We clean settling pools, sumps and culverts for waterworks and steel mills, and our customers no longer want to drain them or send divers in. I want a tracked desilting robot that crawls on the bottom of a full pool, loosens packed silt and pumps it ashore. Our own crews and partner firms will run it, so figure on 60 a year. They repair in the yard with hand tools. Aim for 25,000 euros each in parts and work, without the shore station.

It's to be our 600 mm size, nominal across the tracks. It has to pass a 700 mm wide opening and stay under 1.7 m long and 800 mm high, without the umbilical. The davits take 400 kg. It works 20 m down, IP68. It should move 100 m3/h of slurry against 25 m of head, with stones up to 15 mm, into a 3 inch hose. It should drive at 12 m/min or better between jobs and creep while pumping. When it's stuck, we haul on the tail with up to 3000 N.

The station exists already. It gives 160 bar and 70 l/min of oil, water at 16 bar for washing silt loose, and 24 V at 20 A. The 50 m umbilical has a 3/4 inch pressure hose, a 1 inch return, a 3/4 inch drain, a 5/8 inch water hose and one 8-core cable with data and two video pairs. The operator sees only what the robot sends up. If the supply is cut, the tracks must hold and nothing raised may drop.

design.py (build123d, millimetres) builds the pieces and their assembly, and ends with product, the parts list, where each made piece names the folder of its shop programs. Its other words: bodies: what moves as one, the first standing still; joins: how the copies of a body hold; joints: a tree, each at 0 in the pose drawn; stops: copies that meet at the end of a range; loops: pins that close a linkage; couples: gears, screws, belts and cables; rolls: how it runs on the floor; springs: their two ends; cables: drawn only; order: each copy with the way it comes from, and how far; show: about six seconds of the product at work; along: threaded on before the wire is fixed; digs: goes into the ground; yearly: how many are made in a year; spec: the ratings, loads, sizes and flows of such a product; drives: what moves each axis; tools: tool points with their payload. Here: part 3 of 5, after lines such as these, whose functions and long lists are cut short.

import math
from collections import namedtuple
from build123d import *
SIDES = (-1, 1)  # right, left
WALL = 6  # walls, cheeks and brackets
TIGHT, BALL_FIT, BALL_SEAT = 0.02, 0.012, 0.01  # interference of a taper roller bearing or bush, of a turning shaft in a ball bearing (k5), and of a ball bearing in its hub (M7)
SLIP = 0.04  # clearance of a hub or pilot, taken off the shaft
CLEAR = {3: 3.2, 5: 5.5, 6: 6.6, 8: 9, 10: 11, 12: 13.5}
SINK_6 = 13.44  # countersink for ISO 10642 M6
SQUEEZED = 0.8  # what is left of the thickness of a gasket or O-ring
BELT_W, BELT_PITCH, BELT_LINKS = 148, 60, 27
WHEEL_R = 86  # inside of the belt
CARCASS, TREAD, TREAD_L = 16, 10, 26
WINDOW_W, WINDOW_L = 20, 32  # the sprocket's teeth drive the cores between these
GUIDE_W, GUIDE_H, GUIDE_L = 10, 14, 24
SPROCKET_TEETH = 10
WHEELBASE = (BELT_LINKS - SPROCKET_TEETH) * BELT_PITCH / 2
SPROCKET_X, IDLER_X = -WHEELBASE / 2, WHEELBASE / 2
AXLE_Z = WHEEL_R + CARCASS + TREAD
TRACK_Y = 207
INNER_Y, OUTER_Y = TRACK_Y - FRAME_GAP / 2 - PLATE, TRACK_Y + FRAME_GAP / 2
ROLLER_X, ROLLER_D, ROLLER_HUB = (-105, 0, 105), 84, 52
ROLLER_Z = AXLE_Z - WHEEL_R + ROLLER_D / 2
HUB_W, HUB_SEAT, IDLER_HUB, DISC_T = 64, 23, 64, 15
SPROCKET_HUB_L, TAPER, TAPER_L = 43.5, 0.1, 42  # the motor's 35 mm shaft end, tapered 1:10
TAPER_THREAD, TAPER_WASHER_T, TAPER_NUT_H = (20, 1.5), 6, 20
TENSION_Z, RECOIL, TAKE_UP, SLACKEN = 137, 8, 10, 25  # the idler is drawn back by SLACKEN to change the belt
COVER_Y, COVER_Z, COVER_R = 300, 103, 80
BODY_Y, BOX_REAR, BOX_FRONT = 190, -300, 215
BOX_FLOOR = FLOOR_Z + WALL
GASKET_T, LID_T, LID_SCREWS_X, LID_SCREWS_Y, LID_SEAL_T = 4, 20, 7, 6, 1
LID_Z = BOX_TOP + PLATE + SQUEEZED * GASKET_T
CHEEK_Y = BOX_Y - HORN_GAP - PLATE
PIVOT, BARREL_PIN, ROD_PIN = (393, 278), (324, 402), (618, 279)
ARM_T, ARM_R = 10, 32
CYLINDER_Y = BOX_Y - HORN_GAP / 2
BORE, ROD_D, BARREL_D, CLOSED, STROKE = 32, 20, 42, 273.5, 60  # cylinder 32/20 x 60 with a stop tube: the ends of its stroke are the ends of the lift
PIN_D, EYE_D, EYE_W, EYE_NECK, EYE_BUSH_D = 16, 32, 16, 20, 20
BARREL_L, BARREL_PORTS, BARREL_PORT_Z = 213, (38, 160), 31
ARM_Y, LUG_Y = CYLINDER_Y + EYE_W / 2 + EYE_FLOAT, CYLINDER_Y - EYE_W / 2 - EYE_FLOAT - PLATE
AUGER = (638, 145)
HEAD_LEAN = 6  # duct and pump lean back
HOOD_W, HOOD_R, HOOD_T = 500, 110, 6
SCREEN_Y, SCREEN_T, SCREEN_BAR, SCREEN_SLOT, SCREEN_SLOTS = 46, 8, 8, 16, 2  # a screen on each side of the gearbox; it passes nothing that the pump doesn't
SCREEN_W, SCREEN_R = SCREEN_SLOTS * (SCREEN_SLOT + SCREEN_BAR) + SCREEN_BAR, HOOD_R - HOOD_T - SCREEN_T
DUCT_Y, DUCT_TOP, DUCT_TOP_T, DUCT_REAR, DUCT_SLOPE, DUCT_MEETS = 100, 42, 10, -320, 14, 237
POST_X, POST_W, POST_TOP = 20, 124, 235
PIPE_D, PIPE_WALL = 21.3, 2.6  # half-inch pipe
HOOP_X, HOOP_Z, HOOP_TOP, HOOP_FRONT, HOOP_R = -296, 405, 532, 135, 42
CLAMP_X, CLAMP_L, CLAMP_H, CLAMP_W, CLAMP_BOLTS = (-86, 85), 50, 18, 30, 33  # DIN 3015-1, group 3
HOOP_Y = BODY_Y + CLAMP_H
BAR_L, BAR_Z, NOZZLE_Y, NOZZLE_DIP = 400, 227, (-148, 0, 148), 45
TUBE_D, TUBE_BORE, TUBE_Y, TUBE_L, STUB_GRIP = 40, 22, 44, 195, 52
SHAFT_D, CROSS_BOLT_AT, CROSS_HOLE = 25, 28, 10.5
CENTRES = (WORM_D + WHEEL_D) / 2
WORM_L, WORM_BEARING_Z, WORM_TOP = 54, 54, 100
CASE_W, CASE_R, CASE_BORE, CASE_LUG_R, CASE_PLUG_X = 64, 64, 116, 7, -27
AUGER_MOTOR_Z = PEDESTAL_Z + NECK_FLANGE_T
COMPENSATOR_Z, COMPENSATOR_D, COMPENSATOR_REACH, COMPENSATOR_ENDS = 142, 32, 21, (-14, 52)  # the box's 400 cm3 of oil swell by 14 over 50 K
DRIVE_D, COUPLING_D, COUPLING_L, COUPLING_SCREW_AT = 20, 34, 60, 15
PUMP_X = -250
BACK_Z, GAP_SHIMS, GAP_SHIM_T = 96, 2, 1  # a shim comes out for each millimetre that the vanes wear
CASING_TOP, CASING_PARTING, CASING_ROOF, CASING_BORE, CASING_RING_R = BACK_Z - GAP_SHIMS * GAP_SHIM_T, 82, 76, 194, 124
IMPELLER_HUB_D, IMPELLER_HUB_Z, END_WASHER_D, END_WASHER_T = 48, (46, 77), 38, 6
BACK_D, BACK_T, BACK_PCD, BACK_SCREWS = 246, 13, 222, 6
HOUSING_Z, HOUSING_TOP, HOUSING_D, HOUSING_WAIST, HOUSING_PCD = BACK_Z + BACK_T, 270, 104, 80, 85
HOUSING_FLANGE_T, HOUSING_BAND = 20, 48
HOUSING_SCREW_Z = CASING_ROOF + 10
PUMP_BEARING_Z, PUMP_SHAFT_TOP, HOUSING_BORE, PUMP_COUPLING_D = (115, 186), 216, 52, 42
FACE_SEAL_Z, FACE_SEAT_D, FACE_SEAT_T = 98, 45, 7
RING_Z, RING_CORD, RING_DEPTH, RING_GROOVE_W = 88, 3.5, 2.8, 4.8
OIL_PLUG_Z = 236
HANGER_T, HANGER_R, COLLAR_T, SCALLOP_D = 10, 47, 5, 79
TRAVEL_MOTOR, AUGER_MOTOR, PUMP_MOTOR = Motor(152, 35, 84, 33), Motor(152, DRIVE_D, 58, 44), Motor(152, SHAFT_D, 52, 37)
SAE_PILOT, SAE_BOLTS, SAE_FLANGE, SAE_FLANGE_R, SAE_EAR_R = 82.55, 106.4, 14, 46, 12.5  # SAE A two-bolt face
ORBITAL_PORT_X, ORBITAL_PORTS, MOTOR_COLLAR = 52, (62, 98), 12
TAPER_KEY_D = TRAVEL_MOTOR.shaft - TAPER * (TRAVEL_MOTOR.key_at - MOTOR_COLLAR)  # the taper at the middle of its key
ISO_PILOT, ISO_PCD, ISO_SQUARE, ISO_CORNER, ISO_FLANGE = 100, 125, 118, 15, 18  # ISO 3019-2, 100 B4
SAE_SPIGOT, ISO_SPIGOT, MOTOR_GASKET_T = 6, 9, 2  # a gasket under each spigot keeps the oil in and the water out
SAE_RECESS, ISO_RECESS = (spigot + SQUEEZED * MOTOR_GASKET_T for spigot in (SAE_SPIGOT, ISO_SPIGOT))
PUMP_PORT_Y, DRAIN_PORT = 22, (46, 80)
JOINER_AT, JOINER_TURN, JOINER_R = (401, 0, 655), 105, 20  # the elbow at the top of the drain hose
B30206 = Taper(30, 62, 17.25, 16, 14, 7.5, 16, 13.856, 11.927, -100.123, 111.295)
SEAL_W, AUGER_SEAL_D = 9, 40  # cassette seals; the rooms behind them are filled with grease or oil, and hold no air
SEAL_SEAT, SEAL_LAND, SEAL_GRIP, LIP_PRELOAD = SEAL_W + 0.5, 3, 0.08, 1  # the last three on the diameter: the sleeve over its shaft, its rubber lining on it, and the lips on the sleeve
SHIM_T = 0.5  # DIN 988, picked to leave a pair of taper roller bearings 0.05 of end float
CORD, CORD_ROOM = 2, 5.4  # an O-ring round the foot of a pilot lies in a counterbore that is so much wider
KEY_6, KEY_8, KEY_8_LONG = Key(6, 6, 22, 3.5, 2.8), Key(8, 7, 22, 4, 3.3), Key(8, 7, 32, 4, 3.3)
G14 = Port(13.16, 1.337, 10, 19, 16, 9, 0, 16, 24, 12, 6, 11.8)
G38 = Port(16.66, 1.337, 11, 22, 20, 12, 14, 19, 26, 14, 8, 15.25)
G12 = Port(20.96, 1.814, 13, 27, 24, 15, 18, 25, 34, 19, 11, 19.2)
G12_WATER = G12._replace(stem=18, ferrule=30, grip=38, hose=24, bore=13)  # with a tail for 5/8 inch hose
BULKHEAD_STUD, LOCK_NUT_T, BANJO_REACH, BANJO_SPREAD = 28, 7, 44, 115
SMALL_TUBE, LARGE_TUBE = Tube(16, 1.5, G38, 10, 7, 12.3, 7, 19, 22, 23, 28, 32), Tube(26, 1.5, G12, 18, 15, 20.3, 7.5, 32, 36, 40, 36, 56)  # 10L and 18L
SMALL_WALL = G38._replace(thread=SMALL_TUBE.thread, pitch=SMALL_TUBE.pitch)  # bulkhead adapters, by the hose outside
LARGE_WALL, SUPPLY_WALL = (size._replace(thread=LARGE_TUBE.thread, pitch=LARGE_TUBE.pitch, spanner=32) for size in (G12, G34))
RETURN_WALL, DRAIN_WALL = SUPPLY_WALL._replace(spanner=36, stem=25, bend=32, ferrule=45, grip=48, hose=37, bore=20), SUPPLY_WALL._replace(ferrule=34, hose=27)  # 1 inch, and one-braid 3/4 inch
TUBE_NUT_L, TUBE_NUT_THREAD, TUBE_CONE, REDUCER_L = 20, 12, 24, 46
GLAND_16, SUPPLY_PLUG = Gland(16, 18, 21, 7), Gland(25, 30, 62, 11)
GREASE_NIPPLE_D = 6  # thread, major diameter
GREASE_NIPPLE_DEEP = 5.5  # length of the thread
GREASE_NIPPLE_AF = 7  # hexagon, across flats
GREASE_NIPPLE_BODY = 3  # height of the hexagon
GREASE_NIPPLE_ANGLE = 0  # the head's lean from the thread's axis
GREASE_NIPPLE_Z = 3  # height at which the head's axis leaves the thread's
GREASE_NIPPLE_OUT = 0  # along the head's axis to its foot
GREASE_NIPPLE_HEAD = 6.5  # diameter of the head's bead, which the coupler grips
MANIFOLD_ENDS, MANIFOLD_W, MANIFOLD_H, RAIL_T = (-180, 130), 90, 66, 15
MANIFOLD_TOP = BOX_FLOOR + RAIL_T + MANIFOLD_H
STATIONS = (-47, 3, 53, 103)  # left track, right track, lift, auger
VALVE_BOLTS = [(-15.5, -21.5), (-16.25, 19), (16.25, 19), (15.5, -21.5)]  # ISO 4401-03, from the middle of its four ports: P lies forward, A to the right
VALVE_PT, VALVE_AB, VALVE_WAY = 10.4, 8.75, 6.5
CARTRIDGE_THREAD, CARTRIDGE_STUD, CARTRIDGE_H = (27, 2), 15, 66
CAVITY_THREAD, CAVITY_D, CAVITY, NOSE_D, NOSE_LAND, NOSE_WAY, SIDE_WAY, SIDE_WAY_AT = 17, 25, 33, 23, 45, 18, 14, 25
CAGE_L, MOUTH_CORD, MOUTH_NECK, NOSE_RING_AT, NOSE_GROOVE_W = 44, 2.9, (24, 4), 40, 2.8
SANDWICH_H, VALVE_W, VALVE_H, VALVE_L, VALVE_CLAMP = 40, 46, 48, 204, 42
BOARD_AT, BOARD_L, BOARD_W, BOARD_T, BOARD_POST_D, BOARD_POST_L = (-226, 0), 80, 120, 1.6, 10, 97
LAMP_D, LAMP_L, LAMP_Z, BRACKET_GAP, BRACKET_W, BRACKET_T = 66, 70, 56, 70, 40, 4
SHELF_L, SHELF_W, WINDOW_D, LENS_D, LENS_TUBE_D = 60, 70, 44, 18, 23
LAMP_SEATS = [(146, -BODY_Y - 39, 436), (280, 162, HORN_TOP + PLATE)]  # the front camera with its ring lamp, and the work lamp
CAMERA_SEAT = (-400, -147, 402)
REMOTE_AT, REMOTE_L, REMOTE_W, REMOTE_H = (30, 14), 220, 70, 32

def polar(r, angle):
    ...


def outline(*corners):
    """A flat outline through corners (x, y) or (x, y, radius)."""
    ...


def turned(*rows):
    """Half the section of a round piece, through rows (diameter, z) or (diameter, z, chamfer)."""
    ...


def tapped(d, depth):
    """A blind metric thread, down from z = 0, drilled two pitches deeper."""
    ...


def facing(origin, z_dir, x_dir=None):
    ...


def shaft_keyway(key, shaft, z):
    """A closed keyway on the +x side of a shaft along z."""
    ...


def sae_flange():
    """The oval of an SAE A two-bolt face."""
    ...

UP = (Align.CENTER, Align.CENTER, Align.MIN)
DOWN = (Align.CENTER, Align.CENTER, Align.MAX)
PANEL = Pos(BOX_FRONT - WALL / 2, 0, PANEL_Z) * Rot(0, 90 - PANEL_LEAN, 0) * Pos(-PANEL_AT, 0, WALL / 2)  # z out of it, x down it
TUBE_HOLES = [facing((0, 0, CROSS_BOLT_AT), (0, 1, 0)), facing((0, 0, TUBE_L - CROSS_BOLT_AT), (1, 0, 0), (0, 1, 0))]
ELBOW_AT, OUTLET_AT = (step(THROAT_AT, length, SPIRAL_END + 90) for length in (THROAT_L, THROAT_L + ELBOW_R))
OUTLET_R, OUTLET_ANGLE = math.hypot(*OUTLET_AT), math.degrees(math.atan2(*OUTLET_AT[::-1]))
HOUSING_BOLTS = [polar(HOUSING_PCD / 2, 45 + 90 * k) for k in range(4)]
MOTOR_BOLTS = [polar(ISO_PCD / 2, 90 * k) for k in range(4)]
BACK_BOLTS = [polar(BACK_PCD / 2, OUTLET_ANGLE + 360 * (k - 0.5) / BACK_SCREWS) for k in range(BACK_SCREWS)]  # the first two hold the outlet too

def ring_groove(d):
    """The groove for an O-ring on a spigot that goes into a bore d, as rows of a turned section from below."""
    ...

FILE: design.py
def make_back_plate():
    spigot, pilot, cup = CASING_BORE - 0.3, B30206.outside - SLIP - TIGHT, PUMP_BEARING_Z[0] - SHIM_T
    seat = FACE_SEAL_Z + FACE_SEAT_T
    with BuildPart() as plate:
        revolve(turned((56, CASING_ROOF), (spigot, CASING_ROOF, 2), *ring_groove(CASING_BORE), (spigot, BACK_Z),
                       (BACK_D, BACK_Z), (BACK_D, HOUSING_Z, 2), (pilot, HOUSING_Z), (pilot, cup, 0.5), (54, cup), (54, HOUSING_Z), (36, HOUSING_Z), (36, seat), (FACE_SEAT_D - 2 * TIGHT, seat), (FACE_SEAT_D - 2 * TIGHT, FACE_SEAL_Z, 1), (56, FACE_SEAL_Z)), Axis.Z)
        with Locations(*BACK_BOLTS):
            Hole(CLEAR[8] / 2)
        with Locations(OUTLET_AT):
            Hole(SCALLOP_D / 2)
        with Locations(*[facing((x, y, CASING_ROOF), (0, 0, -1)) for x, y in HOUSING_BOLTS]):
            CounterBoreHole(CLEAR[8] / 2, 7.5, HOUSING_SCREW_Z - CASING_ROOF)
    return plate.part


def iso_flange():
    """The square of an ISO 3019-2 four-bolt face, with its corners on the axes."""
    with BuildSketch() as flat:
        RectangleRounded(ISO_SQUARE, ISO_SQUARE, ISO_CORNER, rotation=45)
    return flat.sketch


def bearing_housing_blank():
    seat, pilot, cord = B30206.outside - TIGHT, HOUSING_TOP - ISO_RECESS, (B30206.outside + CORD_ROOM, HOUSING_Z + SQUEEZED * CORD)
    band, flange, corners = HOUSING_TOP - HOUSING_BAND, HOUSING_TOP - HOUSING_FLANGE_T, ISO_PCD + 2 * ISO_CORNER
    with BuildPart() as housing:
        revolve(turned((seat, cord[1], 0.3), cord, (cord[0], HOUSING_Z), (HOUSING_D, HOUSING_Z, 1), (HOUSING_D, HOUSING_Z + 26), (HOUSING_WAIST, HOUSING_Z + 52), (HOUSING_WAIST, HOUSING_Z + 66), (HOUSING_D - 4, band - 4), (HOUSING_D, band),
                       (HOUSING_D, flange), (corners, flange), (corners, HOUSING_TOP), (ISO_PILOT, HOUSING_TOP, 0.5), (ISO_PILOT, pilot), (HOUSING_BORE, pilot), (HOUSING_BORE, PUMP_BEARING_Z[1]), (seat, PUMP_BEARING_Z[1])), Axis.Z)
    return housing.part


def make_bearing_housing():
    with BuildPart() as housing:
        add(bearing_housing_blank())
        extrude(iso_flange(), HOUSING_TOP + 1, mode=Mode.INTERSECT)
        with Locations(*[facing((x, y, HOUSING_Z), (0, 0, -1)) for x, y in HOUSING_BOLTS]):
            add(tapped(8, 15), mode=Mode.SUBTRACT)
        with Locations(*[(x, y, HOUSING_TOP) for x, y in MOTOR_BOLTS]):
            Hole(10 / 2, HOUSING_FLANGE_T)
        with Locations(facing((1 - HOUSING_D / 2, 0, OIL_PLUG_Z), (-1, 0, 0))):  # oil plug, on a spot face
            Cylinder(10, 2, align=UP, mode=Mode.SUBTRACT)
            Cylinder(G14.thread / 2, HOUSING_D / 3, align=DOWN, mode=Mode.SUBTRACT)
    return housing.part


def make_pump_shaft():
    end, hub, seat = IMPELLER_HUB_Z[0] + 1, IMPELLER_HUB_Z[1], B30206.bore + TIGHT
    low, high = PUMP_BEARING_Z[0] + B30206.width, PUMP_BEARING_Z[1] - B30206.width
    with BuildPart() as shaft:
        revolve(turned((0, end), (SHAFT_D - SLIP, end, 1), (SHAFT_D - SLIP, hub), (seat, hub, 0.5), (seat, low), (37, low), (37, high), (seat, high), (seat, PUMP_BEARING_Z[1], 0.5),
                       (SHAFT_D - SLIP, PUMP_BEARING_Z[1]), (SHAFT_D - SLIP, PUMP_SHAFT_TOP, 1), (0, PUMP_SHAFT_TOP)), Axis.Z)
        add(shaft_keyway(KEY_8, SHAFT_D, (end + hub) / 2), mode=Mode.SUBTRACT)
        add(shaft_keyway(KEY_8, SHAFT_D, PUMP_SHAFT_TOP - COUPLING_SCREW_AT), mode=Mode.SUBTRACT)
        with Locations(facing((0, 0, end), (0, 0, -1))):
            add(tapped(8, 21), mode=Mode.SUBTRACT)
    return shaft.part


# ---------------------------------------------------------------- bought parts

def belt_places(first):
    """A place on the belt's inside at each link, x along the belt and y outward; first counts in links from the rearmost point."""
    radius, wrap, places = SPROCKET_TEETH * BELT_PITCH / 2 / math.pi, SPROCKET_TEETH * BELT_PITCH / 2, []
    for k in range(BELT_LINKS):
        half, s = divmod(((k + first) * BELT_PITCH + wrap / 2) % (BELT_LINKS * BELT_PITCH), wrap + WHEELBASE)
        places.append(Rot(0, 0, 180 * half) * Pos(SPROCKET_X + max(s - wrap, 0), 0) * Rot(0, 0, math.degrees(min(s, wrap) / radius)) * Pos(0, WHEEL_R))
    return places


def make_track_belt():
    outer = WHEEL_R + CARCASS
    with BuildPart() as belt:
        for side, first in ((1, 0.25), (-1, 0.75)):  # two staggered rows of tread lugs
            with BuildSketch(Plane.XY.offset(side * WINDOW_W / 2)):
                SlotCenterToCenter(WHEELBASE, 2 * outer)
                with Locations(*belt_places(first)):
                    add(outline((-TREAD_L / 2 - 5, CARCASS - 3), (TREAD_L / 2 + 5, CARCASS - 3), (TREAD_L / 2, CARCASS + TREAD + 1), (-TREAD_L / 2, CARCASS + TREAD + 1)))
                SlotCenterToCenter(WHEELBASE, 2 * AXLE_Z, mode=Mode.INTERSECT)
                SlotCenterToCenter(WHEELBASE, 2 * WHEEL_R, mode=Mode.SUBTRACT)
            extrude(amount=side * (BELT_W - WINDOW_W) / 2)
            with BuildSketch(Plane.XY.offset(side * WINDOW_W / 2)):  # guide lugs
                with Locations(*belt_places(0.5)):
                    add(outline((-GUIDE_L / 2, 2), (-GUIDE_L / 4, -GUIDE_H), (GUIDE_L / 4, -GUIDE_H), (GUIDE_L / 2, 2)))
            extrude(amount=side * GUIDE_W)
        with BuildSketch():  # cores between the windows
            SlotCenterToCenter(WHEELBASE, 2 * outer)
            SlotCenterToCenter(WHEELBASE, 2 * WHEEL_R, mode=Mode.SUBTRACT)
            with Locations(*belt_places(0)):
                Rectangle(WINDOW_L, 3 * CARCASS, mode=Mode.SUBTRACT)
        extrude(amount=WINDOW_W / 2, both=True)
    return belt.part


def shaft_room(play):
    """The shaft's journal and thrust collar inside a motor."""
    return turned((0, -ISO_SPIGOT - 1), (32 - play, -ISO_SPIGOT - 1), (32 - play, 30 + play), (38 - play, 30 + play), (38 - play, 50 - play), (0, 50 - play))


def orbital_motor_case(motor):
    """The face that bears is z = 0; the shaft points to -z and the ports to -x."""
    cap = motor.length - 6
    with BuildPart() as case:
        extrude(sae_flange(), SAE_FLANGE)
        revolve(turned((0, -SAE_SPIGOT), (SAE_PILOT - SLIP, -SAE_SPIGOT, 0.5), (SAE_PILOT - SLIP, cap - 60), (78, cap - 59), (78, cap - 54), (95, cap - 54, 2), (95, cap - 18), (92, cap - 17), (95, cap - 16), (95, cap, 4), (0, cap)), Axis.Z)
        with Locations((-ORBITAL_PORT_X, 0, sum(ORBITAL_PORTS) / 2)):
            Box(30, 34, 68, align=(Align.MIN, Align.CENTER, Align.CENTER))
        with BuildSketch(Plane.XY.offset(cap)):
            with PolarLocations(33, 7):
                RegularPolygon(6.5, 6, major_radius=False)
        extrude(amount=6)
        with GridLocations(0, SAE_BOLTS, 1, 2):
            Hole(CLEAR[12] / 2, SAE_FLANGE + 1)
        revolve(shaft_room(0), Axis.Z, mode=Mode.SUBTRACT)
        with Locations(*[facing((-ORBITAL_PORT_X, 0, z), (-1, 0, 0)) for z in ORBITAL_PORTS]):
            Hole(G38.thread / 2, G38.stud + 3)
    return case.part


def motor_shaft(motor, key, collar):
    with BuildPart() as shaft:
        revolve(shaft_room(0.1), Axis.Z)
        revolve(turned((0, 0), (31.9, 0), (31.9, -collar), (motor.shaft - SLIP, -collar), (motor.shaft - SLIP, -motor.shaft_l, 1), (0, -motor.shaft_l)), Axis.Z)
        add(shaft_keyway(key, motor.shaft, -motor.key_at), mode=Mode.SUBTRACT)
    return shaft.part


def make_travel_motor_case():
    return orbital_motor_case(TRAVEL_MOTOR)


def make_travel_motor_shaft():
    wide, end, stub = TRAVEL_MOTOR.shaft, MOTOR_COLLAR + TAPER_L, TAPER_THREAD[0]
    with BuildPart() as shaft:
        revolve(shaft_room(0.1), Axis.Z)
        revolve(turned((0, -SAE_SPIGOT - 1), (wide, -SAE_SPIGOT - 1), (wide, -MOTOR_COLLAR), (wide - TAPER * TAPER_L, -end), (stub, -end), (stub, -TRAVEL_MOTOR.shaft_l, 1), (0, -TRAVEL_MOTOR.shaft_l)), Axis.Z)
        add(shaft_keyway(KEY_8_LONG, TAPER_KEY_D, -TRAVEL_MOTOR.key_at), mode=Mode.SUBTRACT)
    return shaft.part


def make_auger_motor_case():
    return orbital_motor_case(AUGER_MOTOR)


def make_auger_motor_shaft():
    return motor_shaft(AUGER_MOTOR, KEY_6, MOTOR_COLLAR)


def case_ports():
    return [facing((s * DRAIN_PORT[0], 0, DRAIN_PORT[1]), (s, 0, 0), (0, 0, 1)) for s in SIDES]


def make_pump_motor_case():
    head = 96
    with BuildPart() as case:
        extrude(iso_flange(), ISO_FLANGE)
        revolve(turned((0, -ISO_SPIGOT), (ISO_PILOT - SLIP, -ISO_SPIGOT, 0.5), (ISO_PILOT - SLIP, 46), (96, 50), (96, 58), (86, 68), (86, head - 6), (90, head - 4), (90, head, 1), (0, head)), Axis.Z)
        with BuildSketch(Plane.XY.offset(head)):
            RectangleRounded(70, 84, 12)
        extrude(amount=PUMP_MOTOR.length - head)
        with Locations((0, 0, PUMP_MOTOR.length - 20)), GridLocations(54, 68, 2, 2):  # the port block's screws, in flutes at its corners
            Cylinder(10, 20, align=UP, mode=Mode.SUBTRACT)
            add(nut(5, 10, 8))
        with Locations(*case_ports()):
            Cylinder(13, 12, align=DOWN)
            Hole(G38.thread / 2, G38.stud + 3)
        with Locations(*MOTOR_BOLTS):
            Hole(CLEAR[10] / 2, ISO_FLANGE + 1)
        with Locations(*[(0, s * PUMP_PORT_Y, PUMP_MOTOR.length) for s in SIDES]):
            Hole(G12.thread / 2, G12.stud + 3)
        revolve(shaft_room(0), Axis.Z, mode=Mode.SUBTRACT)
    return case.part


def make_pump_motor_shaft():
    return motor_shaft(PUMP_MOTOR, KEY_8, ISO_SPIGOT + 1)


def cylinder_eye(x, way):
    with BuildPart() as eye:
        with BuildSketch(Plane.XZ):
            with Locations((x + way * EYE_NECK / 2, 0)):
                Rectangle(EYE_NECK, 0.8 * EYE_D)
            with Locations((x, 0)):
                Circle(EYE_D / 2)
                Circle(EYE_BUSH_D / 2 - TIGHT, mode=Mode.SUBTRACT)
        extrude(amount=EYE_W / 2, both=True)
    return eye.part


def make_cylinder_barrel():
    base, gland = EYE_NECK + 14, BARREL_PORTS[1]
    with BuildPart() as barrel:
        revolve(Rot(0, 90, 0) * turned((0, EYE_NECK), (BARREL_D, EYE_NECK, 2), (BARREL_D, BARREL_L - 10), (BARREL_D - 2, BARREL_L - 9), (BARREL_D, BARREL_L - 8), (BARREL_D, BARREL_L, 2),
                                       (ROD_D + 0.1, BARREL_L), (ROD_D + 0.1, gland), (BORE, gland), (BORE, base), (0, base)), Axis.X)
        with Locations(*[(x, 0, BARREL_PORT_Z) for x in BARREL_PORTS]):
            Cylinder(G14.thread / 2 + 4, 14, align=DOWN)
            Hole(G14.thread / 2, G14.stud + 2)
        add(cylinder_eye(0, 1))
    return barrel.part


def make_cylinder_rod():
    base, end, stop_tube = EYE_NECK + 14, CLOSED - EYE_NECK + 2, BARREL_PORTS[1] - STROKE
    with BuildPart() as rod:
        revolve(Rot(0, 90, 0) * turned((0, base), (BORE - 0.1, base), (BORE - 0.1, stop_tube), (ROD_D, stop_tube), (ROD_D, end - EYE_NECK, 1), (EYE_W - 1, end - EYE_NECK), (EYE_W - 1, end), (0, end)), Axis.X)
        add(cylinder_eye(CLOSED, -1))
    return rod.part


def ring(bore, outside, width, edge=0.3):
    with BuildPart() as part:
        revolve(turned((bore, 0, edge), (outside, 0, edge), (outside, width, edge), (bore, width, edge)), Axis.Z)
    return part.part


def inner_ring(bearing):
    return ring(bearing.bore, bearing.ring, bearing.width, 0.1)


def outer_ring(bearing):
    return ring(bearing.ring + 0.2, bearing.outside, bearing.width)


def taper_cup(b):
    """The cup's back lies on z = 0."""
    race = lambda z: 2 * (0.04 + (z - b.apex) * math.tan(math.radians(b.angle)))
    with BuildPart() as cup:
        revolve(turned((race(0), 0), (b.outside, 0, 0.6), (b.outside, b.cup), (race(b.cup), b.cup)), Axis.Z)
    return cup.part


def taper_cone(b):
    taper, long = math.radians(b.angle - b.lean), 0.68 * b.cone
    race = lambda z: 2 * ((z - b.apex) * math.tan(math.radians(b.lean) - taper) + 0.05)
    low, high = b.width - 0.87 * b.cone, b.width - 0.19 * b.cone
    with BuildPart() as cone:
        revolve(turned((b.bore, b.width - b.cone), (race(low) + 0.24 * b.roller, b.width - b.cone), (race(low) + 0.24 * b.roller, low), (race(low), low), (race(high), high),
                       (race(high) + 0.7 * b.roller, high), (race(high) + 0.7 * b.roller, b.width), (b.bore, b.width, 0.6)), Axis.Z)
        with Locations(*[Rot(0, 0, 360 * k / b.count) * Pos(0, 0, b.apex) * Rot(0, b.lean, 0) * Pos(0, 0, b.reach) for k in range(b.count)]):
            Cone((b.reach - long / 2) * math.tan(taper), (b.reach + long / 2) * math.tan(taper), long)
    return cone.part


def shaft_seal(shaft, outside, oil=False):
    """The outer half of a cassette seal. The mud side lies on z = 0, and the lips lean toward it, so that the water presses them shut; with oil behind it, the innermost leans toward the oil."""
    land, root = shaft + SEAL_LAND - LIP_PRELOAD, shaft + 7
    mud_lip = lambda z: [(root, z + 1.8), (land, z + 0.4), (land, z), (root, z + 0.8)]
    oil_lip = lambda z: [(root, z + 1.8), (root, z + 1), (land, z + 1.8), (land, z + 1.4), (root, z)]
    lips = (oil_lip if oil else mud_lip)(7) + mud_lip(4.6) + mud_lip(2.2)
    with BuildPart() as seal:
        revolve(turned((outside - 3, 0), (outside, 0, 0.5), (outside, SEAL_W, 0.5), (outside - 6, SEAL_W), (outside - 6, SEAL_W - 0.2), *lips, (root, 1.6), (outside - 3, 1.6)), Axis.Z)
    return seal.part

def seal_sleeve(shaft, outside):
    """Its inner half: the lips' stainless running face, with a flinger that closes the mud side to a slit."""
    bore, land = shaft - SEAL_GRIP, shaft + SEAL_LAND
    with BuildPart() as sleeve:
        revolve(turned((bore, 0.3, 0.3), (outside - 4, 0.3), (outside - 4, 1.2), (land, 1.2), (land, SEAL_W), (bore, SEAL_W, 0.3)), Axis.Z)
    return sleeve.part


def make_face_seal_rotor():
    length = FACE_SEAL_Z - IMPELLER_HUB_Z[1]
    with BuildPart() as rotor:
        revolve(turned((B30206.bore, 0), (44, 0), (44, 4), (40, 5), (40, 13), (44, 14), (44, 19), (39, 19), (39, length), (32, length), (32, 12), (B30206.bore, 12)), Axis.Z)
    return rotor.part


def o_ring(bore, cord):
    with BuildPart() as part:
        Torus((bore + cord) / 2, cord / 2)
    return part.part


def spigot_ring(d):
    """An O-ring as it lies in the groove of a spigot that goes into a bore d."""
    return o_ring(d - RING_DEPTH - RING_CORD, RING_CORD)


def flat_ring(bore, outside, t):
    with BuildPart() as part:
        Cylinder(outside / 2, t, align=UP)
        Hole(bore / 2)
    return part.part


def parallel_key(key):
    with BuildPart() as part:
        with BuildSketch(Plane.YZ):
            SlotOverall(key.length, key.w, rotation=90)
        extrude(amount=key.h)
    return part.part


def circlip(size):
    inner = size.groove / 2
    with BuildPart() as clip:
        with BuildSketch():
            with Locations((0, 0.4)):
                Circle(inner + size.back - 0.4)
            with Locations((0, -inner - 0.6)):
                RectangleRounded(10, 6, 1.5)
            Circle(inner, mode=Mode.SUBTRACT)
            Rectangle(3.3, 2 * inner, align=(Align.CENTER, Align.MAX), mode=Mode.SUBTRACT)
        extrude(amount=size.t)
    return clip.part


def hexagon(spanner):
    with BuildSketch() as flat:
        RegularPolygon(spanner / 2, 6, major_radius=False)
    return flat.sketch


def hex_bolt(d, length):
    """ISO 4017."""
    spanner, head = {6: (10, 4), 8: (13, 5.3), 10: (16, 6.4), 12: (18, 7.5), 16: (24, 10)}[d]
    with BuildPart() as bolt:
        extrude(hexagon(spanner), head)
        revolve(turned((0, 0), (1.16 * spanner, 0), (1.16 * spanner, head, 0.08 * spanner), (0, head)), Axis.Z, mode=Mode.INTERSECT)
        revolve(turned((0, 0), (d, 0), (d, -length, 0.6), (0, -length)), Axis.Z)
    return bolt.part


def socket_screw(d, length, kind="cap"):
    """ISO 4762 cap, ISO 7380 button or ISO 7045 pan head."""
    head, high, key = {"cap": {5: (8.5, 5, 4), 6: (10, 6, 5), 8: (13, 8, 6), 10: (16, 10, 8)}, "button": {6: (10.5, 3.3, 4), 8: (14, 4.4, 5)}, "pan": {3: (5.6, 2.4, 2)}}[kind][d]
    crown = [(head, high, 0.1 * d)] if kind == "cap" else [(head, 0.2 * high), (0.8 * head, 0.7 * high), (0.5 * head, high)]
    with BuildPart() as screw:
        revolve(turned((0, -length), (d, -length, 0.1 * d), (d, 0), (head, 0), *crown, (0, high)), Axis.Z)
        extrude(Pos(0, 0, high) * hexagon(key), -0.55 * high, mode=Mode.SUBTRACT)
    return screw.part


def sunk_screw(length):
    """ISO 10642 M6, down from the top of its head."""
    with BuildPart() as screw:
        revolve(turned((0, -length), (6, -length, 0.6), (6, (6 - SINK_6) / 2), (SINK_6, 0), (0, 0)), Axis.Z)
        extrude(hexagon(4), -2.2, mode=Mode.SUBTRACT)
    return screw.part


def grub(d, length, key):
    """A set screw or flush plug, down from z = 0."""
    with BuildPart() as screw:
        revolve(turned((0, 0), (d, 0), (d, -length, 0.1 * d), (0, -length)), Axis.Z)
        extrude(hexagon(key), -0.4 * length, mode=Mode.SUBTRACT)
    return screw.part


def nut(d, spanner, height):
    with BuildPart() as part:
        extrude(hexagon(spanner), height)
        revolve(turned((d, 0), (1.16 * spanner, 0, 0.08 * spanner), (1.16 * spanner, height, 0.08 * spanner), (d, height)), Axis.Z, mode=Mode.INTERSECT)
    return part.part


def lock_nut(d, spanner, hexagon_h, height):
    """With a nylon insert."""
    with BuildPart() as part:
        add(nut(d, spanner, hexagon_h))
        revolve(turned((d, hexagon_h), (spanner - 1, hexagon_h), (spanner - 1, height, 1.1), (d, height)), Axis.Z)
    return part.part


def make_grease_nipple_nipple():
    lean = math.radians(GREASE_NIPPLE_ANGLE)
    along = (math.sin(lean), 0, math.cos(lean))
    with BuildPart() as nipple:
        Cylinder(GREASE_NIPPLE_D / 2, GREASE_NIPPLE_DEEP, align=(Align.CENTER, Align.CENTER, Align.MAX))
        chamfer(nipple.edges().group_by(Axis.Z)[0], 0.6)
        with BuildSketch():
            RegularPolygon(GREASE_NIPPLE_AF / 2, 6, major_radius=False, rotation=30)  # a flat faces +x
        extrude(amount=GREASE_NIPPLE_BODY)
        with BuildSketch(Plane(origin=(0, 0, GREASE_NIPPLE_Z), x_dir=(along[2], 0, -along[0]), z_dir=(0, -1, 0))):  # half the head
            f = GREASE_NIPPLE_OUT
            Polygon((0, 0), (3, 0), (3, f), (2.45, f + 1.4), (2.45, f + 2.8), (GREASE_NIPPLE_HEAD / 2, f + 3.8), (GREASE_NIPPLE_HEAD / 2, f + 4.9), (1.6, f + 7.5), (0, f + 7.5), align=None)
        revolve(axis=Axis((0, 0, GREASE_NIPPLE_Z), along))
        with Locations(Plane(origin=(0, 0, GREASE_NIPPLE_Z), x_dir=(along[2], 0, -along[0]), z_dir=along).offset(GREASE_NIPPLE_OUT + 7.5)):
            Cylinder(1, 1, mode=Mode.SUBTRACT)
            with Locations((0, 0, -0.9)):
                Sphere(0.9)  # the ball that closes it
        with Locations((0, 0, -GREASE_NIPPLE_DEEP)):
            Cylinder(1.25, GREASE_NIPPLE_DEEP + GREASE_NIPPLE_Z, align=(Align.CENTER, Align.CENTER, Align.MIN), mode=Mode.SUBTRACT)
    return nipple.part


def make_oil_plug():
    with BuildPart() as plug:
        add(grub(G14.thread, G14.stud, 1))
        Cylinder(9, 4, align=UP)
        extrude(Pos(0, 0, 4) * hexagon(6), -5, mode=Mode.SUBTRACT)
    return plug.part


def make_compensator():
    """A spring keeps the oil 0.3 bar over the water, which reaches the back of its diaphragm by the hole in its end. It lies along x, with y up."""
    near, far = COMPENSATOR_ENDS
    with BuildPart() as body:
        revolve(turned((0, -G14.stud), (G14.thread, -G14.stud, 1), (G14.thread, COMPENSATOR_REACH), (0, COMPENSATOR_REACH)), Axis.Z)
        add(nut(G14.bore, 16, 4.5))
        with Locations(facing((far, 0, COMPENSATOR_REACH), (-1, 0, 0))):
            add(ring(8, COMPENSATOR_D, 6, 1))
            with Locations((0, 0, 5)):
                Cylinder(COMPENSATOR_D / 2 - 0.5, far - near - 5, align=UP)
        with Locations(facing((0, 0, COMPENSATOR_REACH), (0, 1, 0))):  # fill and bleed valve, under its cap
            add(nut(G14.bore, 12, COMPENSATOR_D / 2 + 3))
            Cylinder(5, COMPENSATOR_D / 2 + 10, align=UP)
        with Locations((0, 0, COMPENSATOR_REACH)):
            Cylinder(G14.bore / 2, COMPENSATOR_REACH + G14.stud, align=DOWN, mode=Mode.SUBTRACT)
    return body.part


def hose_mouth(size, angle):
    """Where the hose leaves a hose end that bends by angle toward +x."""
    return Pos(size.bend, 0, size.nut + 2) * Rot(0, angle, 0) * Pos(-size.bend, 0, size.grip + 3)


def wall_tube(size):
    """The steel tube that a bulkhead adapter takes, if it is one."""
    return {tube.thread: tube for tube in (SMALL_TUBE, LARGE_TUBE)}.get(size.thread)


def hose_end(size, angle, stud):
    """Port adapter, swivel nut, bend and crimped ferrule; z = 0 is the port's face. A bulkhead adapter ends in the 24 degree cone and the tube's socket of ISO 8434-1."""
    tube, way = wall_tube(size), [(size.bore, -stud)]
    if tube:
        bore, cone = min(size.bore, tube.bore), (tube.cone - tube.d) / 2 / math.tan(math.radians(TUBE_CONE / 2))
        way = [(size.bore, 0)] * (bore < size.bore) + [(bore, -3), (bore, tube.socket - stud), (tube.d, tube.socket - stud), (tube.d, cone - stud), (tube.cone, -stud)]
    with BuildPart() as end:
        revolve(turned(*way, (size.thread, -stud, 1), (size.thread, 9), (size.stem, 9), (size.stem, size.nut + 2), (size.bore, size.nut + 2)), Axis.Z)
        for z, height in ((0, 6), (8, size.nut - 8)):
            with Locations((0, 0, z)):
                add(nut(size.bore, size.spanner, height))
        if angle:
            with BuildSketch(Plane.XY.offset(size.nut + 2)):
                Circle(size.stem / 2)
                Circle(size.bore / 2, mode=Mode.SUBTRACT)
            revolve(axis=Axis((size.bend, 0, size.nut + 2), (0, 1, 0)), revolution_arc=angle)
        with Locations(hose_mouth(size, angle)):
            add(ferrule(size))
    return end.part


def ferrule(size):
    with BuildPart() as sleeve:
        revolve(turned((size.bore, -size.grip - 3), (size.stem, -size.grip - 3), (size.stem, -size.grip), (size.ferrule, -size.grip, 2), (size.ferrule, 0, 1), (size.bore, 0)), Axis.Z)
    return sleeve.part


def joiner_mouths():
    return [Pos(0, 0, -G38.grip - 3) * FLIP, Pos(JOINER_R, 0, JOINER_R) * Rot(0, 90, 0) * Pos(0, 0, G38.nut + G38.grip + 3)]


def make_hose_joiner():
    """A swivel elbow between two hoses; it bends from z toward x."""
    with BuildPart() as joiner:
        with BuildSketch():
            Circle(G38.stem / 2)
            Circle(G38.bore / 2, mode=Mode.SUBTRACT)
        revolve(axis=Axis((JOINER_R, 0, 0), (0, 1, 0)), revolution_arc=90)
        with Locations(facing((JOINER_R, 0, JOINER_R), (1, 0, 0))):
            add(nut(G38.bore, G38.spanner, G38.nut))
        with Locations(*joiner_mouths()):
            add(ferrule(G38))
    return joiner.part


def tube_mouth(tube, elbow):
    return Pos(tube.arm, 0, tube.reach) * Rot(0, 90, 0) if elbow else Pos(0, 0, tube.arm)


def tube_fitting(tube, elbow):
    """A stud coupling with its nut, straight or as an adjustable elbow toward +x; z = 0 is the port's face."""
    size, body, length = tube.port, tube.d + 5, tube.arm
    with BuildPart() as fitting:
        revolve(turned((0, -size.stud), (size.thread, -size.stud, 1), (size.thread, 0), (0, 0)), Axis.Z)
        add(nut(tube.bore, size.spanner, 8))
        if elbow:
            Cylinder(body / 2, tube.reach - body / 2, align=UP)
            with Locations((0, 0, tube.reach)):
                Box(body + 1, body + 1, body + 1)
        with Locations(tube_mouth(tube, elbow)):
            Cylinder(body / 2, length, align=DOWN)
            with Locations((0, 0, -16)):
                add(nut(tube.bore, tube.spanner, 16))
            Cylinder(tube.bore / 2 - 0.5, length, align=DOWN, mode=Mode.SUBTRACT)
        with Locations((0, 0, -size.stud)):
            Cylinder(tube.bore / 2 - 0.3, size.stud + (tube.reach + tube.bore / 2 if elbow else length), align=UP, mode=Mode.SUBTRACT)
    return fitting.part


def tube_nut(tube):
    """It goes on the inner end of a bulkhead adapter; its thread opens on z = 0."""
    with BuildPart() as part:
        add(nut(tube.d, tube.spanner, TUBE_NUT_L))
        Cylinder(tube.thread / 2, TUBE_NUT_THREAD + 2, align=UP, mode=Mode.SUBTRACT)
    return part.part


def make_tube_reducer():
    """An 18L swivel nut, and a 10L stud with its nut."""
    with BuildPart() as reducer:
        add(tube_nut(LARGE_TUBE))
        with Locations((0, 0, TUBE_NUT_THREAD + 2)):
            add(flat_ring(SMALL_TUBE.bore, LARGE_TUBE.d + 0.5, REDUCER_L - TUBE_NUT_THREAD - 4))
        for z, height in ((TUBE_NUT_L + 2, 6), (REDUCER_L - 16, 16)):
            with Locations((0, 0, z)):
                add(nut(SMALL_TUBE.d, SMALL_TUBE.spanner, height))
    return reducer.part


def banjo_mouth(turn):
    return Rot(0, 0, turn) * Pos(BANJO_REACH, 0, G14.nut / 2 + 1) * Rot(0, 90, 0)


def banjo(*turns):
    """A hollow bolt through a ring with a hose tail at each of the angles."""
    with BuildPart() as fitting:
        revolve(turned((0, -G14.stud), (G14.thread, -G14.stud, 1), (G14.thread, 0), (20, 0), (24, 4), (24, G14.nut - 2), (20, G14.nut + 2), (0, G14.nut + 2)), Axis.Z)
        extrude(Pos(0, 0, G14.nut + 2) * hexagon(G14.spanner), 7)
        with Locations(*[banjo_mouth(turn) for turn in turns]):
            Cylinder(G14.stem / 2, BANJO_REACH, align=DOWN)
            add(ferrule(G14))
            Cylinder(G14.bore / 2, BANJO_REACH, align=DOWN, mode=Mode.SUBTRACT)
        Hole(G14.bore / 2 + 0.5, G14.stud + 4)
    return fitting.part


def make_nozzle():
    with BuildPart() as nozzle:
        revolve(turned((6, -G38.stud), (G38.thread, -G38.stud, 1), (G38.thread, 0), (12, 0), (12, 17, 2), (2, 17), (2, 12), (6, 10)), Axis.Z)
        add(nut(6, 17, 7))
    return nozzle.part


def cable_gland(gland):
    with BuildPart() as body:
        revolve(turned((gland.cable, -WALL), (gland.thread, -WALL, 0.7), (gland.thread, 0), (gland.spanner - 1, 0), (gland.spanner - 1, gland.height, 3), (gland.cable, gland.height)), Axis.Z)
        for z, height in ((0, 5), (7, 0.35 * gland.height)):
            with Locations((0, 0, z)):
                add(nut(gland.cable, gland.spanner, height))
    return body.part


def make_supply_socket():
    with BuildPart() as socket:
        revolve(turned((0, -WALL), (SUPPLY_PLUG.thread, -WALL, 0.7), (SUPPLY_PLUG.thread, 0), (24, 0), (24, 22, 0.7), (0, 22)), Axis.Z)
        extrude(hexagon(SUPPLY_PLUG.spanner), 7)
        with Locations((12, 0, 22)):  # keyway
            Box(4, 3, 12, align=DOWN, mode=Mode.SUBTRACT)
    return socket.part


def make_supply_plug():
    with BuildPart() as body:
        revolve(turned((24, 9), (32, 9, 1), (32, 32, 2), (22, 32), (22, 42), (SUPPLY_PLUG.cable + 3, SUPPLY_PLUG.height), (0, SUPPLY_PLUG.height), (0, 22), (24, 22)), Axis.Z)
        with Locations((11.5, 0, 22)):  # key
            Box(2.6, 2.8, 10, align=DOWN)
    return body.part


def relief_valve(size, stud, d, height):
    """A check valve that opens outward, through a ring of holes."""
    with BuildPart() as valve:
        revolve(turned((size.bore, -stud), (size.thread, -stud, 0.7), (size.thread, 0), (d, 0), (d, height, 2), (0, height), (0, height / 3), (size.bore, height / 3)), Axis.Z)
        add(nut(size.bore, size.spanner, height / 3))
        with Locations(*[Rot(0, 0, 60 * k) * facing((d / 2, 0, 2 * height / 3), (1, 0, 0)) for k in range(6)]):
            Hole(d / 8, 4)
    return valve.part


def make_leak_sensor():
    with BuildPart() as sensor:
        with BuildSketch():
            RectangleRounded(14, 26, 3)
        extrude(amount=8)
    return sensor.part


def make_clamp_half():
    """The pipe runs along x, on the face z = 0."""
    with BuildPart() as half:
        with Locations((0, 0, 0.4)):
            Box(CLAMP_W, CLAMP_L, CLAMP_H - 0.4, align=UP)
        chamfer(half.edges().filter_by(Axis.Z), 4)
        Cylinder(PIPE_D / 2, CLAMP_W, rotation=(0, 90, 0), mode=Mode.SUBTRACT)
        with GridLocations(0, CLAMP_BOLTS, 1, 2):
            Hole(CLEAR[6] / 2)
    return half.part


def make_sandwich_valve():
    with BuildPart() as plate:
        Box(VALVE_W, 84, SANDWICH_H, align=UP)
        with Locations(*[facing((0, s * 42, SANDWICH_H / 2), (0, s, 0)) for s in SIDES]):
            add(nut(8, 24, 9))
        with Locations(*VALVE_BOLTS):
            Hole(CLEAR[5] / 2)
        with Locations(*[(s * VALVE_PT, 0) for s in SIDES], *[(0, s * VALVE_AB) for s in SIDES]):
            Hole(VALVE_WAY / 2)
    return plate.part


def make_solenoid_valve():
    with BuildPart() as valve:
        Box(VALVE_W, 68, VALVE_H, align=UP)
        with Locations(*[facing((0, s * 34, VALVE_H / 2), (0, s, 0), (1, 0, 0)) for s in SIDES]):
            Cylinder(22, 52, align=UP)
            Cylinder(14, VALVE_L / 2 - 34, align=UP)
        with Locations(*[(0, s * 56, VALVE_H - 6) for s in SIDES]):  # keyed sockets of the coils
            Box(18, 26, 14, align=UP)
        with Locations(*[(x, y, VALVE_H) for x, y in VALVE_BOLTS]):
            CounterBoreHole(CLEAR[5] / 2, 4.8, VALVE_H - VALVE_CLAMP)
    return valve.part


def cartridge():
    """What goes into a cavity, with its hexagon: oil comes in at the nose, and out through the cage."""
    (neck, run), nose, root = MOUTH_NECK, NOSE_D - 2 * SLIP, NOSE_D - 2 * SQUEEZED * CORD
    high, low = (-NOSE_RING_AT - s * NOSE_GROOVE_W / 2 for s in SIDES)
    with BuildPart() as body:
        revolve(turned((0, 10), (neck, 10), (neck, -run), (CARTRIDGE_THREAD[0], -run, 1), (CARTRIDGE_THREAD[0], -CARTRIDGE_STUD, 1), (20, -CARTRIDGE_STUD), (20, -CAVITY), (nose, -CAVITY - 2), (nose, high), (root, high), (root, low), (nose, low),
                       (nose, -CAGE_L, 1), (15, -CAGE_L), (15, -CARTRIDGE_STUD - 3), (0, -CARTRIDGE_STUD - 3)), Axis.Z)
        add(nut(20, 32, 10))
        with Locations(*[facing((0, 0, -SIDE_WAY_AT), way) for way in ((1, 0, 0), (0, 1, 0))]):
            Cylinder(4.5, NOSE_D, mode=Mode.SUBTRACT)
    return body.part


def make_pump_valve():
    """Its coil's socket points to +x."""
    with BuildPart() as valve:
        add(cartridge())
        revolve(turned((0, 10), (22, 10), (22, 12), (45, 12, 2), (45, CARTRIDGE_H, 2), (26, CARTRIDGE_H), (26, CARTRIDGE_H + 10, 2), (0, CARTRIDGE_H + 10)), Axis.Z)
        with Locations((24, 0, CARTRIDGE_H - 12)):
            Box(16, 18, 16)
    return valve.part


def make_priority_valve():
    """It passes oil to the pump's valve only while the gallery keeps its set pressure. Its spring is set by a screw with a lock nut."""
    with BuildPart() as valve:
        add(cartridge())
        revolve(turned((0, 10), (26, 10), (26, 36, 2), (10, 36), (10, 52, 1), (0, 52)), Axis.Z)
        with Locations((0, 0, 36)):
            add(nut(9, 17, 6))
    return valve.part


def sealed_head(front, lens=False):
    """The housing of a lamp or camera: it looks along +z and is clamped by two bosses on y. A camera's lens stands in a ring of LEDs."""
    end = LAMP_L / 2
    with BuildPart() as housing:
        revolve(turned((0, -end - 12), (15, -end - 12, 2), (15, -end), (LAMP_D, -end, 6), (LAMP_D, end - 13), (front, end - 12), (front, end, 2), (WINDOW_D + 4, end), (WINDOW_D, end - 3), (WINDOW_D, end - 8), (0, end - 8)), Axis.Z)
        with Locations(*[facing((0, s * BRACKET_GAP / 2, 0), (0, s, 0)) for s in SIDES]):
            Cylinder(8, 6, align=DOWN)
            Hole(6 / 2, 12)
        if lens:
            with Locations((0, 0, end - 8)):
                add(flat_ring(LENS_D, LENS_TUBE_D, 7))
    return housing.part


def window(hole=0, d=WINDOW_D):
    with BuildPart() as glass:
        with Locations((0, 0, LAMP_L / 2 - 8)):
            Cylinder(d / 2, 5, align=UP)
        if hole:
            Hole(hole / 2)
    return glass.part


def make_remote_case():
    with BuildPart() as case:
        with BuildSketch():
            RectangleRounded(REMOTE_W, REMOTE_L, 12)
        extrude(amount=REMOTE_H - 6)
        fillet(case.edges().group_by(Axis.Z)[0], 5)
    return case.part


def make_remote_keypad():
    with BuildPart() as pad:
        with BuildSketch(Plane.XY.offset(REMOTE_H - 6)):
            RectangleRounded(REMOTE_W - 4, REMOTE_L - 20, 10)
        extrude(amount=6)
        with Locations((0, 0, REMOTE_H)), GridLocations(28, 26, 2, 7):
            Cylinder(8, 2, align=UP)
    return pad.part


def make_remote_stop_button():
    with BuildPart() as button:
        revolve(turned((0, 0), (16, 0), (16, 8), (26, 8), (26, 18, 4), (0, 18)), Axis.Z)
    return button.part


# ---------------------------------------------------------------- places: where a piece comes in pairs, the right side is first

def upright(y, t, at=Pos()):
    """A plate drawn in x and z, on both sides, from y outward."""
    return [at * Pos(0, y + t if s > 0 else -y, 0) * Rot(90, 0, 0) for s in SIDES]


def crosswise(x, z=0):
    """A piece drawn in y and z, from x forward."""
    return facing((x, 0, z), (1, 0, 0), (0, 1, 0))


def outward(s, x, y, z):
    return facing((x, s * y, z), (0, s, 0), (1, 0, 0))


def inward(s, x, y, z):
    return facing((x, s * y, z), (0, -s, 0), (1, 0, 0))


def ends(centres, z):
    """Both ends of each hub or axle, z from its middle, looking out."""
    return [centre * flip * Pos(0, 0, z) for centre in centres for flip in (Pos(), FLIP)]


def on(bases, *shifts):
    return [base * shift for base in bases for shift in shifts]


def circle(d, count, z):
    return [Pos(*polar(d / 2, 360 * k / count), z) for k in range(count)]


def keyed(key, shaft, z):
    return Pos(shaft / 2 - key.shaft_depth, 0, z)


FLIP, UNDER_FACE = Rot(180, 0, 0), Pos(0, 0, -SQUEEZED * CORD / 2)
HOOD = Pos(AUGER[0], 0, AUGER[1])
HEAD = HOOD * Rot(0, -HEAD_LEAN, 0)
PUMP = HEAD * Pos(PUMP_X, 0, DUCT_TOP)
WORM = HOOD * Pos(-CENTRES, 0, 0)
WORM_SHAFT = WORM * Rot(0, 0, 180)
GEAR_CASE = HOOD * Rot(90, 0, 0)
WORM_CAP = WORM * Pos(0, 0, -CASE_R)
SCREENS = upright(SCREEN_Y + SCREEN_W / 2, 0, HOOD)
MANIFOLD = Pos(0, 0, MANIFOLD_TOP)
BOARD = Pos(*BOARD_AT, BOX_FLOOR + BOARD_POST_L)
REMOTE = Pos(*REMOTE_AT, LID_Z + LID_T)
BAR = HOOD * Pos(POST_X + PIPE_D / 2, 0, BAR_Z) * Rot(0, NOZZLE_DIP, 0) * Rot(90, 0, 0)
AUGER_MOTOR_FACE, AUGER_MOTOR_SHAFT = WORM * Pos(0, 0, AUGER_MOTOR_Z), WORM_SHAFT * Pos(0, 0, AUGER_MOTOR_Z)
PUMP_MOTOR_FACE = PUMP * Pos(0, 0, HOUSING_TOP)
JOINER = Pos(JOINER_AT) * Rot(0, 0, JOINER_TURN)
TRAVEL_FACES = [inward(s, SPROCKET_X, INNER_Y, AXLE_Z) for s in SIDES]
SPROCKET_HUBS = [outward(s, SPROCKET_X, INNER_Y + MOTOR_COLLAR, AXLE_Z) for s in SIDES]
IDLERS = [outward(s, IDLER_X, TRACK_Y, AXLE_Z) for s in SIDES]
ROLLERS = [outward(s, x, TRACK_Y, ROLLER_Z) for s in SIDES for x in ROLLER_X]
TENSIONERS = [Pos(0, s * TRACK_Y) * crosswise(0, TENSION_Z) for s in SIDES]
COVERS = [facing((0, s * COVER_Y, COVER_Z), (0, s, 0), (-s, 0, 0)) for s in SIDES]
CYLINDER_DIP = math.degrees(math.atan2(BARREL_PIN[1] - ROD_PIN[1], ROD_PIN[0] - BARREL_PIN[0]))
BARRELS = [Pos(BARREL_PIN[0], s * CYLINDER_Y, BARREL_PIN[1]) * Rot(0, CYLINDER_DIP, 0) for s in SIDES]
BOSSES = [outward(s, PIVOT[0], CYLINDER_Y, PIVOT[1]) for s in SIDES]
PIVOT_PINS = [outward(s, PIVOT[0], BODY_Y, PIVOT[1]) for s in SIDES]
EYE_PINS = [outward(s, x, y, z) for (x, z), y in ((BARREL_PIN, BODY_Y), (ROD_PIN, ARM_Y + ARM_T)) for s in SIDES]
PIN_SHIMS = [inward(s, x, y, z) for (x, z), y in ((BARREL_PIN, CHEEK_Y), (ROD_PIN, LUG_Y)) for s in SIDES]
CAPS, GEAR_COVERS, TUBES = (ends([GEAR_CASE], y) for y in (HOOD_W / 2, CASE_W / 2, TUBE_Y))
WHEEL_SEALS, GEAR_SEALS, CAP_SEALS = on(ends(ROLLERS + IDLERS, HUB_W / 2), FLIP), on(GEAR_COVERS, Pos(0, 0, SEAL_SEAT) * FLIP), on(CAPS, Pos(0, 0, -SEAL_SEAT))
CROSS_BOLTS = on(TUBES, *TUBE_HOLES)
COUPLINGS = [WORM_SHAFT * Pos(0, 0, WORM_TOP - COUPLING_L / 2), PUMP * Pos(0, 0, PUMP_SHAFT_TOP - COUPLING_L / 2)]
WORM_BEARINGS = [WORM * Pos(0, 0, -WORM_BEARING_Z), WORM * Pos(0, 0, WORM_BEARING_Z) * FLIP]
PUMP_BEARINGS = [PUMP * Pos(0, 0, PUMP_BEARING_Z[0]), PUMP * Pos(0, 0, PUMP_BEARING_Z[1]) * FLIP]
OUTLET = PUMP * Rot(0, 0, OUTLET_ANGLE) * Pos(0, 0, HOUSING_Z)
SOCKETS = [facing((HOOP_FRONT, s * HOOP_Y, HOOP_Z), (1, 0, 0)) for s in SIDES] + ends([BAR], BAR_L / 2)
INLET, BRANCHES = facing((HOOP_X - PIPE_D / 2, 0, HOOP_TOP), (-1, 0, 0)), [BAR * facing((PIPE_D / 2, 0, y), (1, 0, 0)) for y in NOZZLE_Y]
CLAMPS = [outward(s, x, HOOP_Y, HOOP_Z) for s in SIDES for x in CLAMP_X]
BRACKETS = [Pos(*seat) for seat in LAMP_SEATS] + [Pos(*CAMERA_SEAT) * Rot(0, 0, 180)]
LAMPS = on(BRACKETS, Pos(0, 0, LAMP_Z) * Rot(0, 90, 0))
VALVES = [MANIFOLD * Pos(x, 0, 0) for x in STATIONS]


def rear_wall(y, z, toward=(0, 0, 1)):
    return facing((BOX_REAR, y, z), (-1, 0, 0), toward)


def front_wall(y, z, toward=(0, 0, 1)):
    return facing((BOX_FRONT, y, z), (1, 0, 0), toward)


def panel(y):
    return PANEL * Pos(0, y) * Rot(0, 0, 180)


def block_port(s, x, depth, rise=0):
    """On a side of the manifold; an elbow points forward, and up by rise."""
    ahead, up = polar(1, rise)
    return MANIFOLD * facing((x, s * MANIFOLD_W / 2, -depth), (0, s, 0), (ahead, 0, up))


def orbital_port(face, k, toward):
    return face * facing((-ORBITAL_PORT_X, 0, ORBITAL_PORTS[k]), (-1, 0, 0), toward)


HOSE_ENDS = {  # piece: size, bend, length of its stud
    "Small hose end": (G38, 0, G38.stud), "Small elbow": (G38, 90, G38.stud), "Large hose end": (G12, 0, G12.stud), "Large bend": (G12, 45, G12.stud), "Large elbow": (G12, 90, G12.stud),
    "Water hose end": (G12_WATER, 0, G12.stud), "Small bulkhead bend": (SMALL_WALL, 45, BULKHEAD_STUD), "Small bulkhead elbow": (SMALL_WALL, 90, BULKHEAD_STUD), "Large bulkhead bend": (LARGE_WALL, 45, BULKHEAD_STUD),
    "Supply bulkhead bend": (SUPPLY_WALL, 45, BULKHEAD_STUD), "Return bulkhead bend": (RETURN_WALL, 45, BULKHEAD_STUD), "Drain bulkhead bend": (DRAIN_WALL, 45, BULKHEAD_STUD)}
TUBE_ENDS = {"Tube coupling": (SMALL_TUBE, False), "Small tube elbow": (SMALL_TUBE, True), "Large tube coupling": (LARGE_TUBE, False), "Large tube elbow": (LARGE_TUBE, True)}
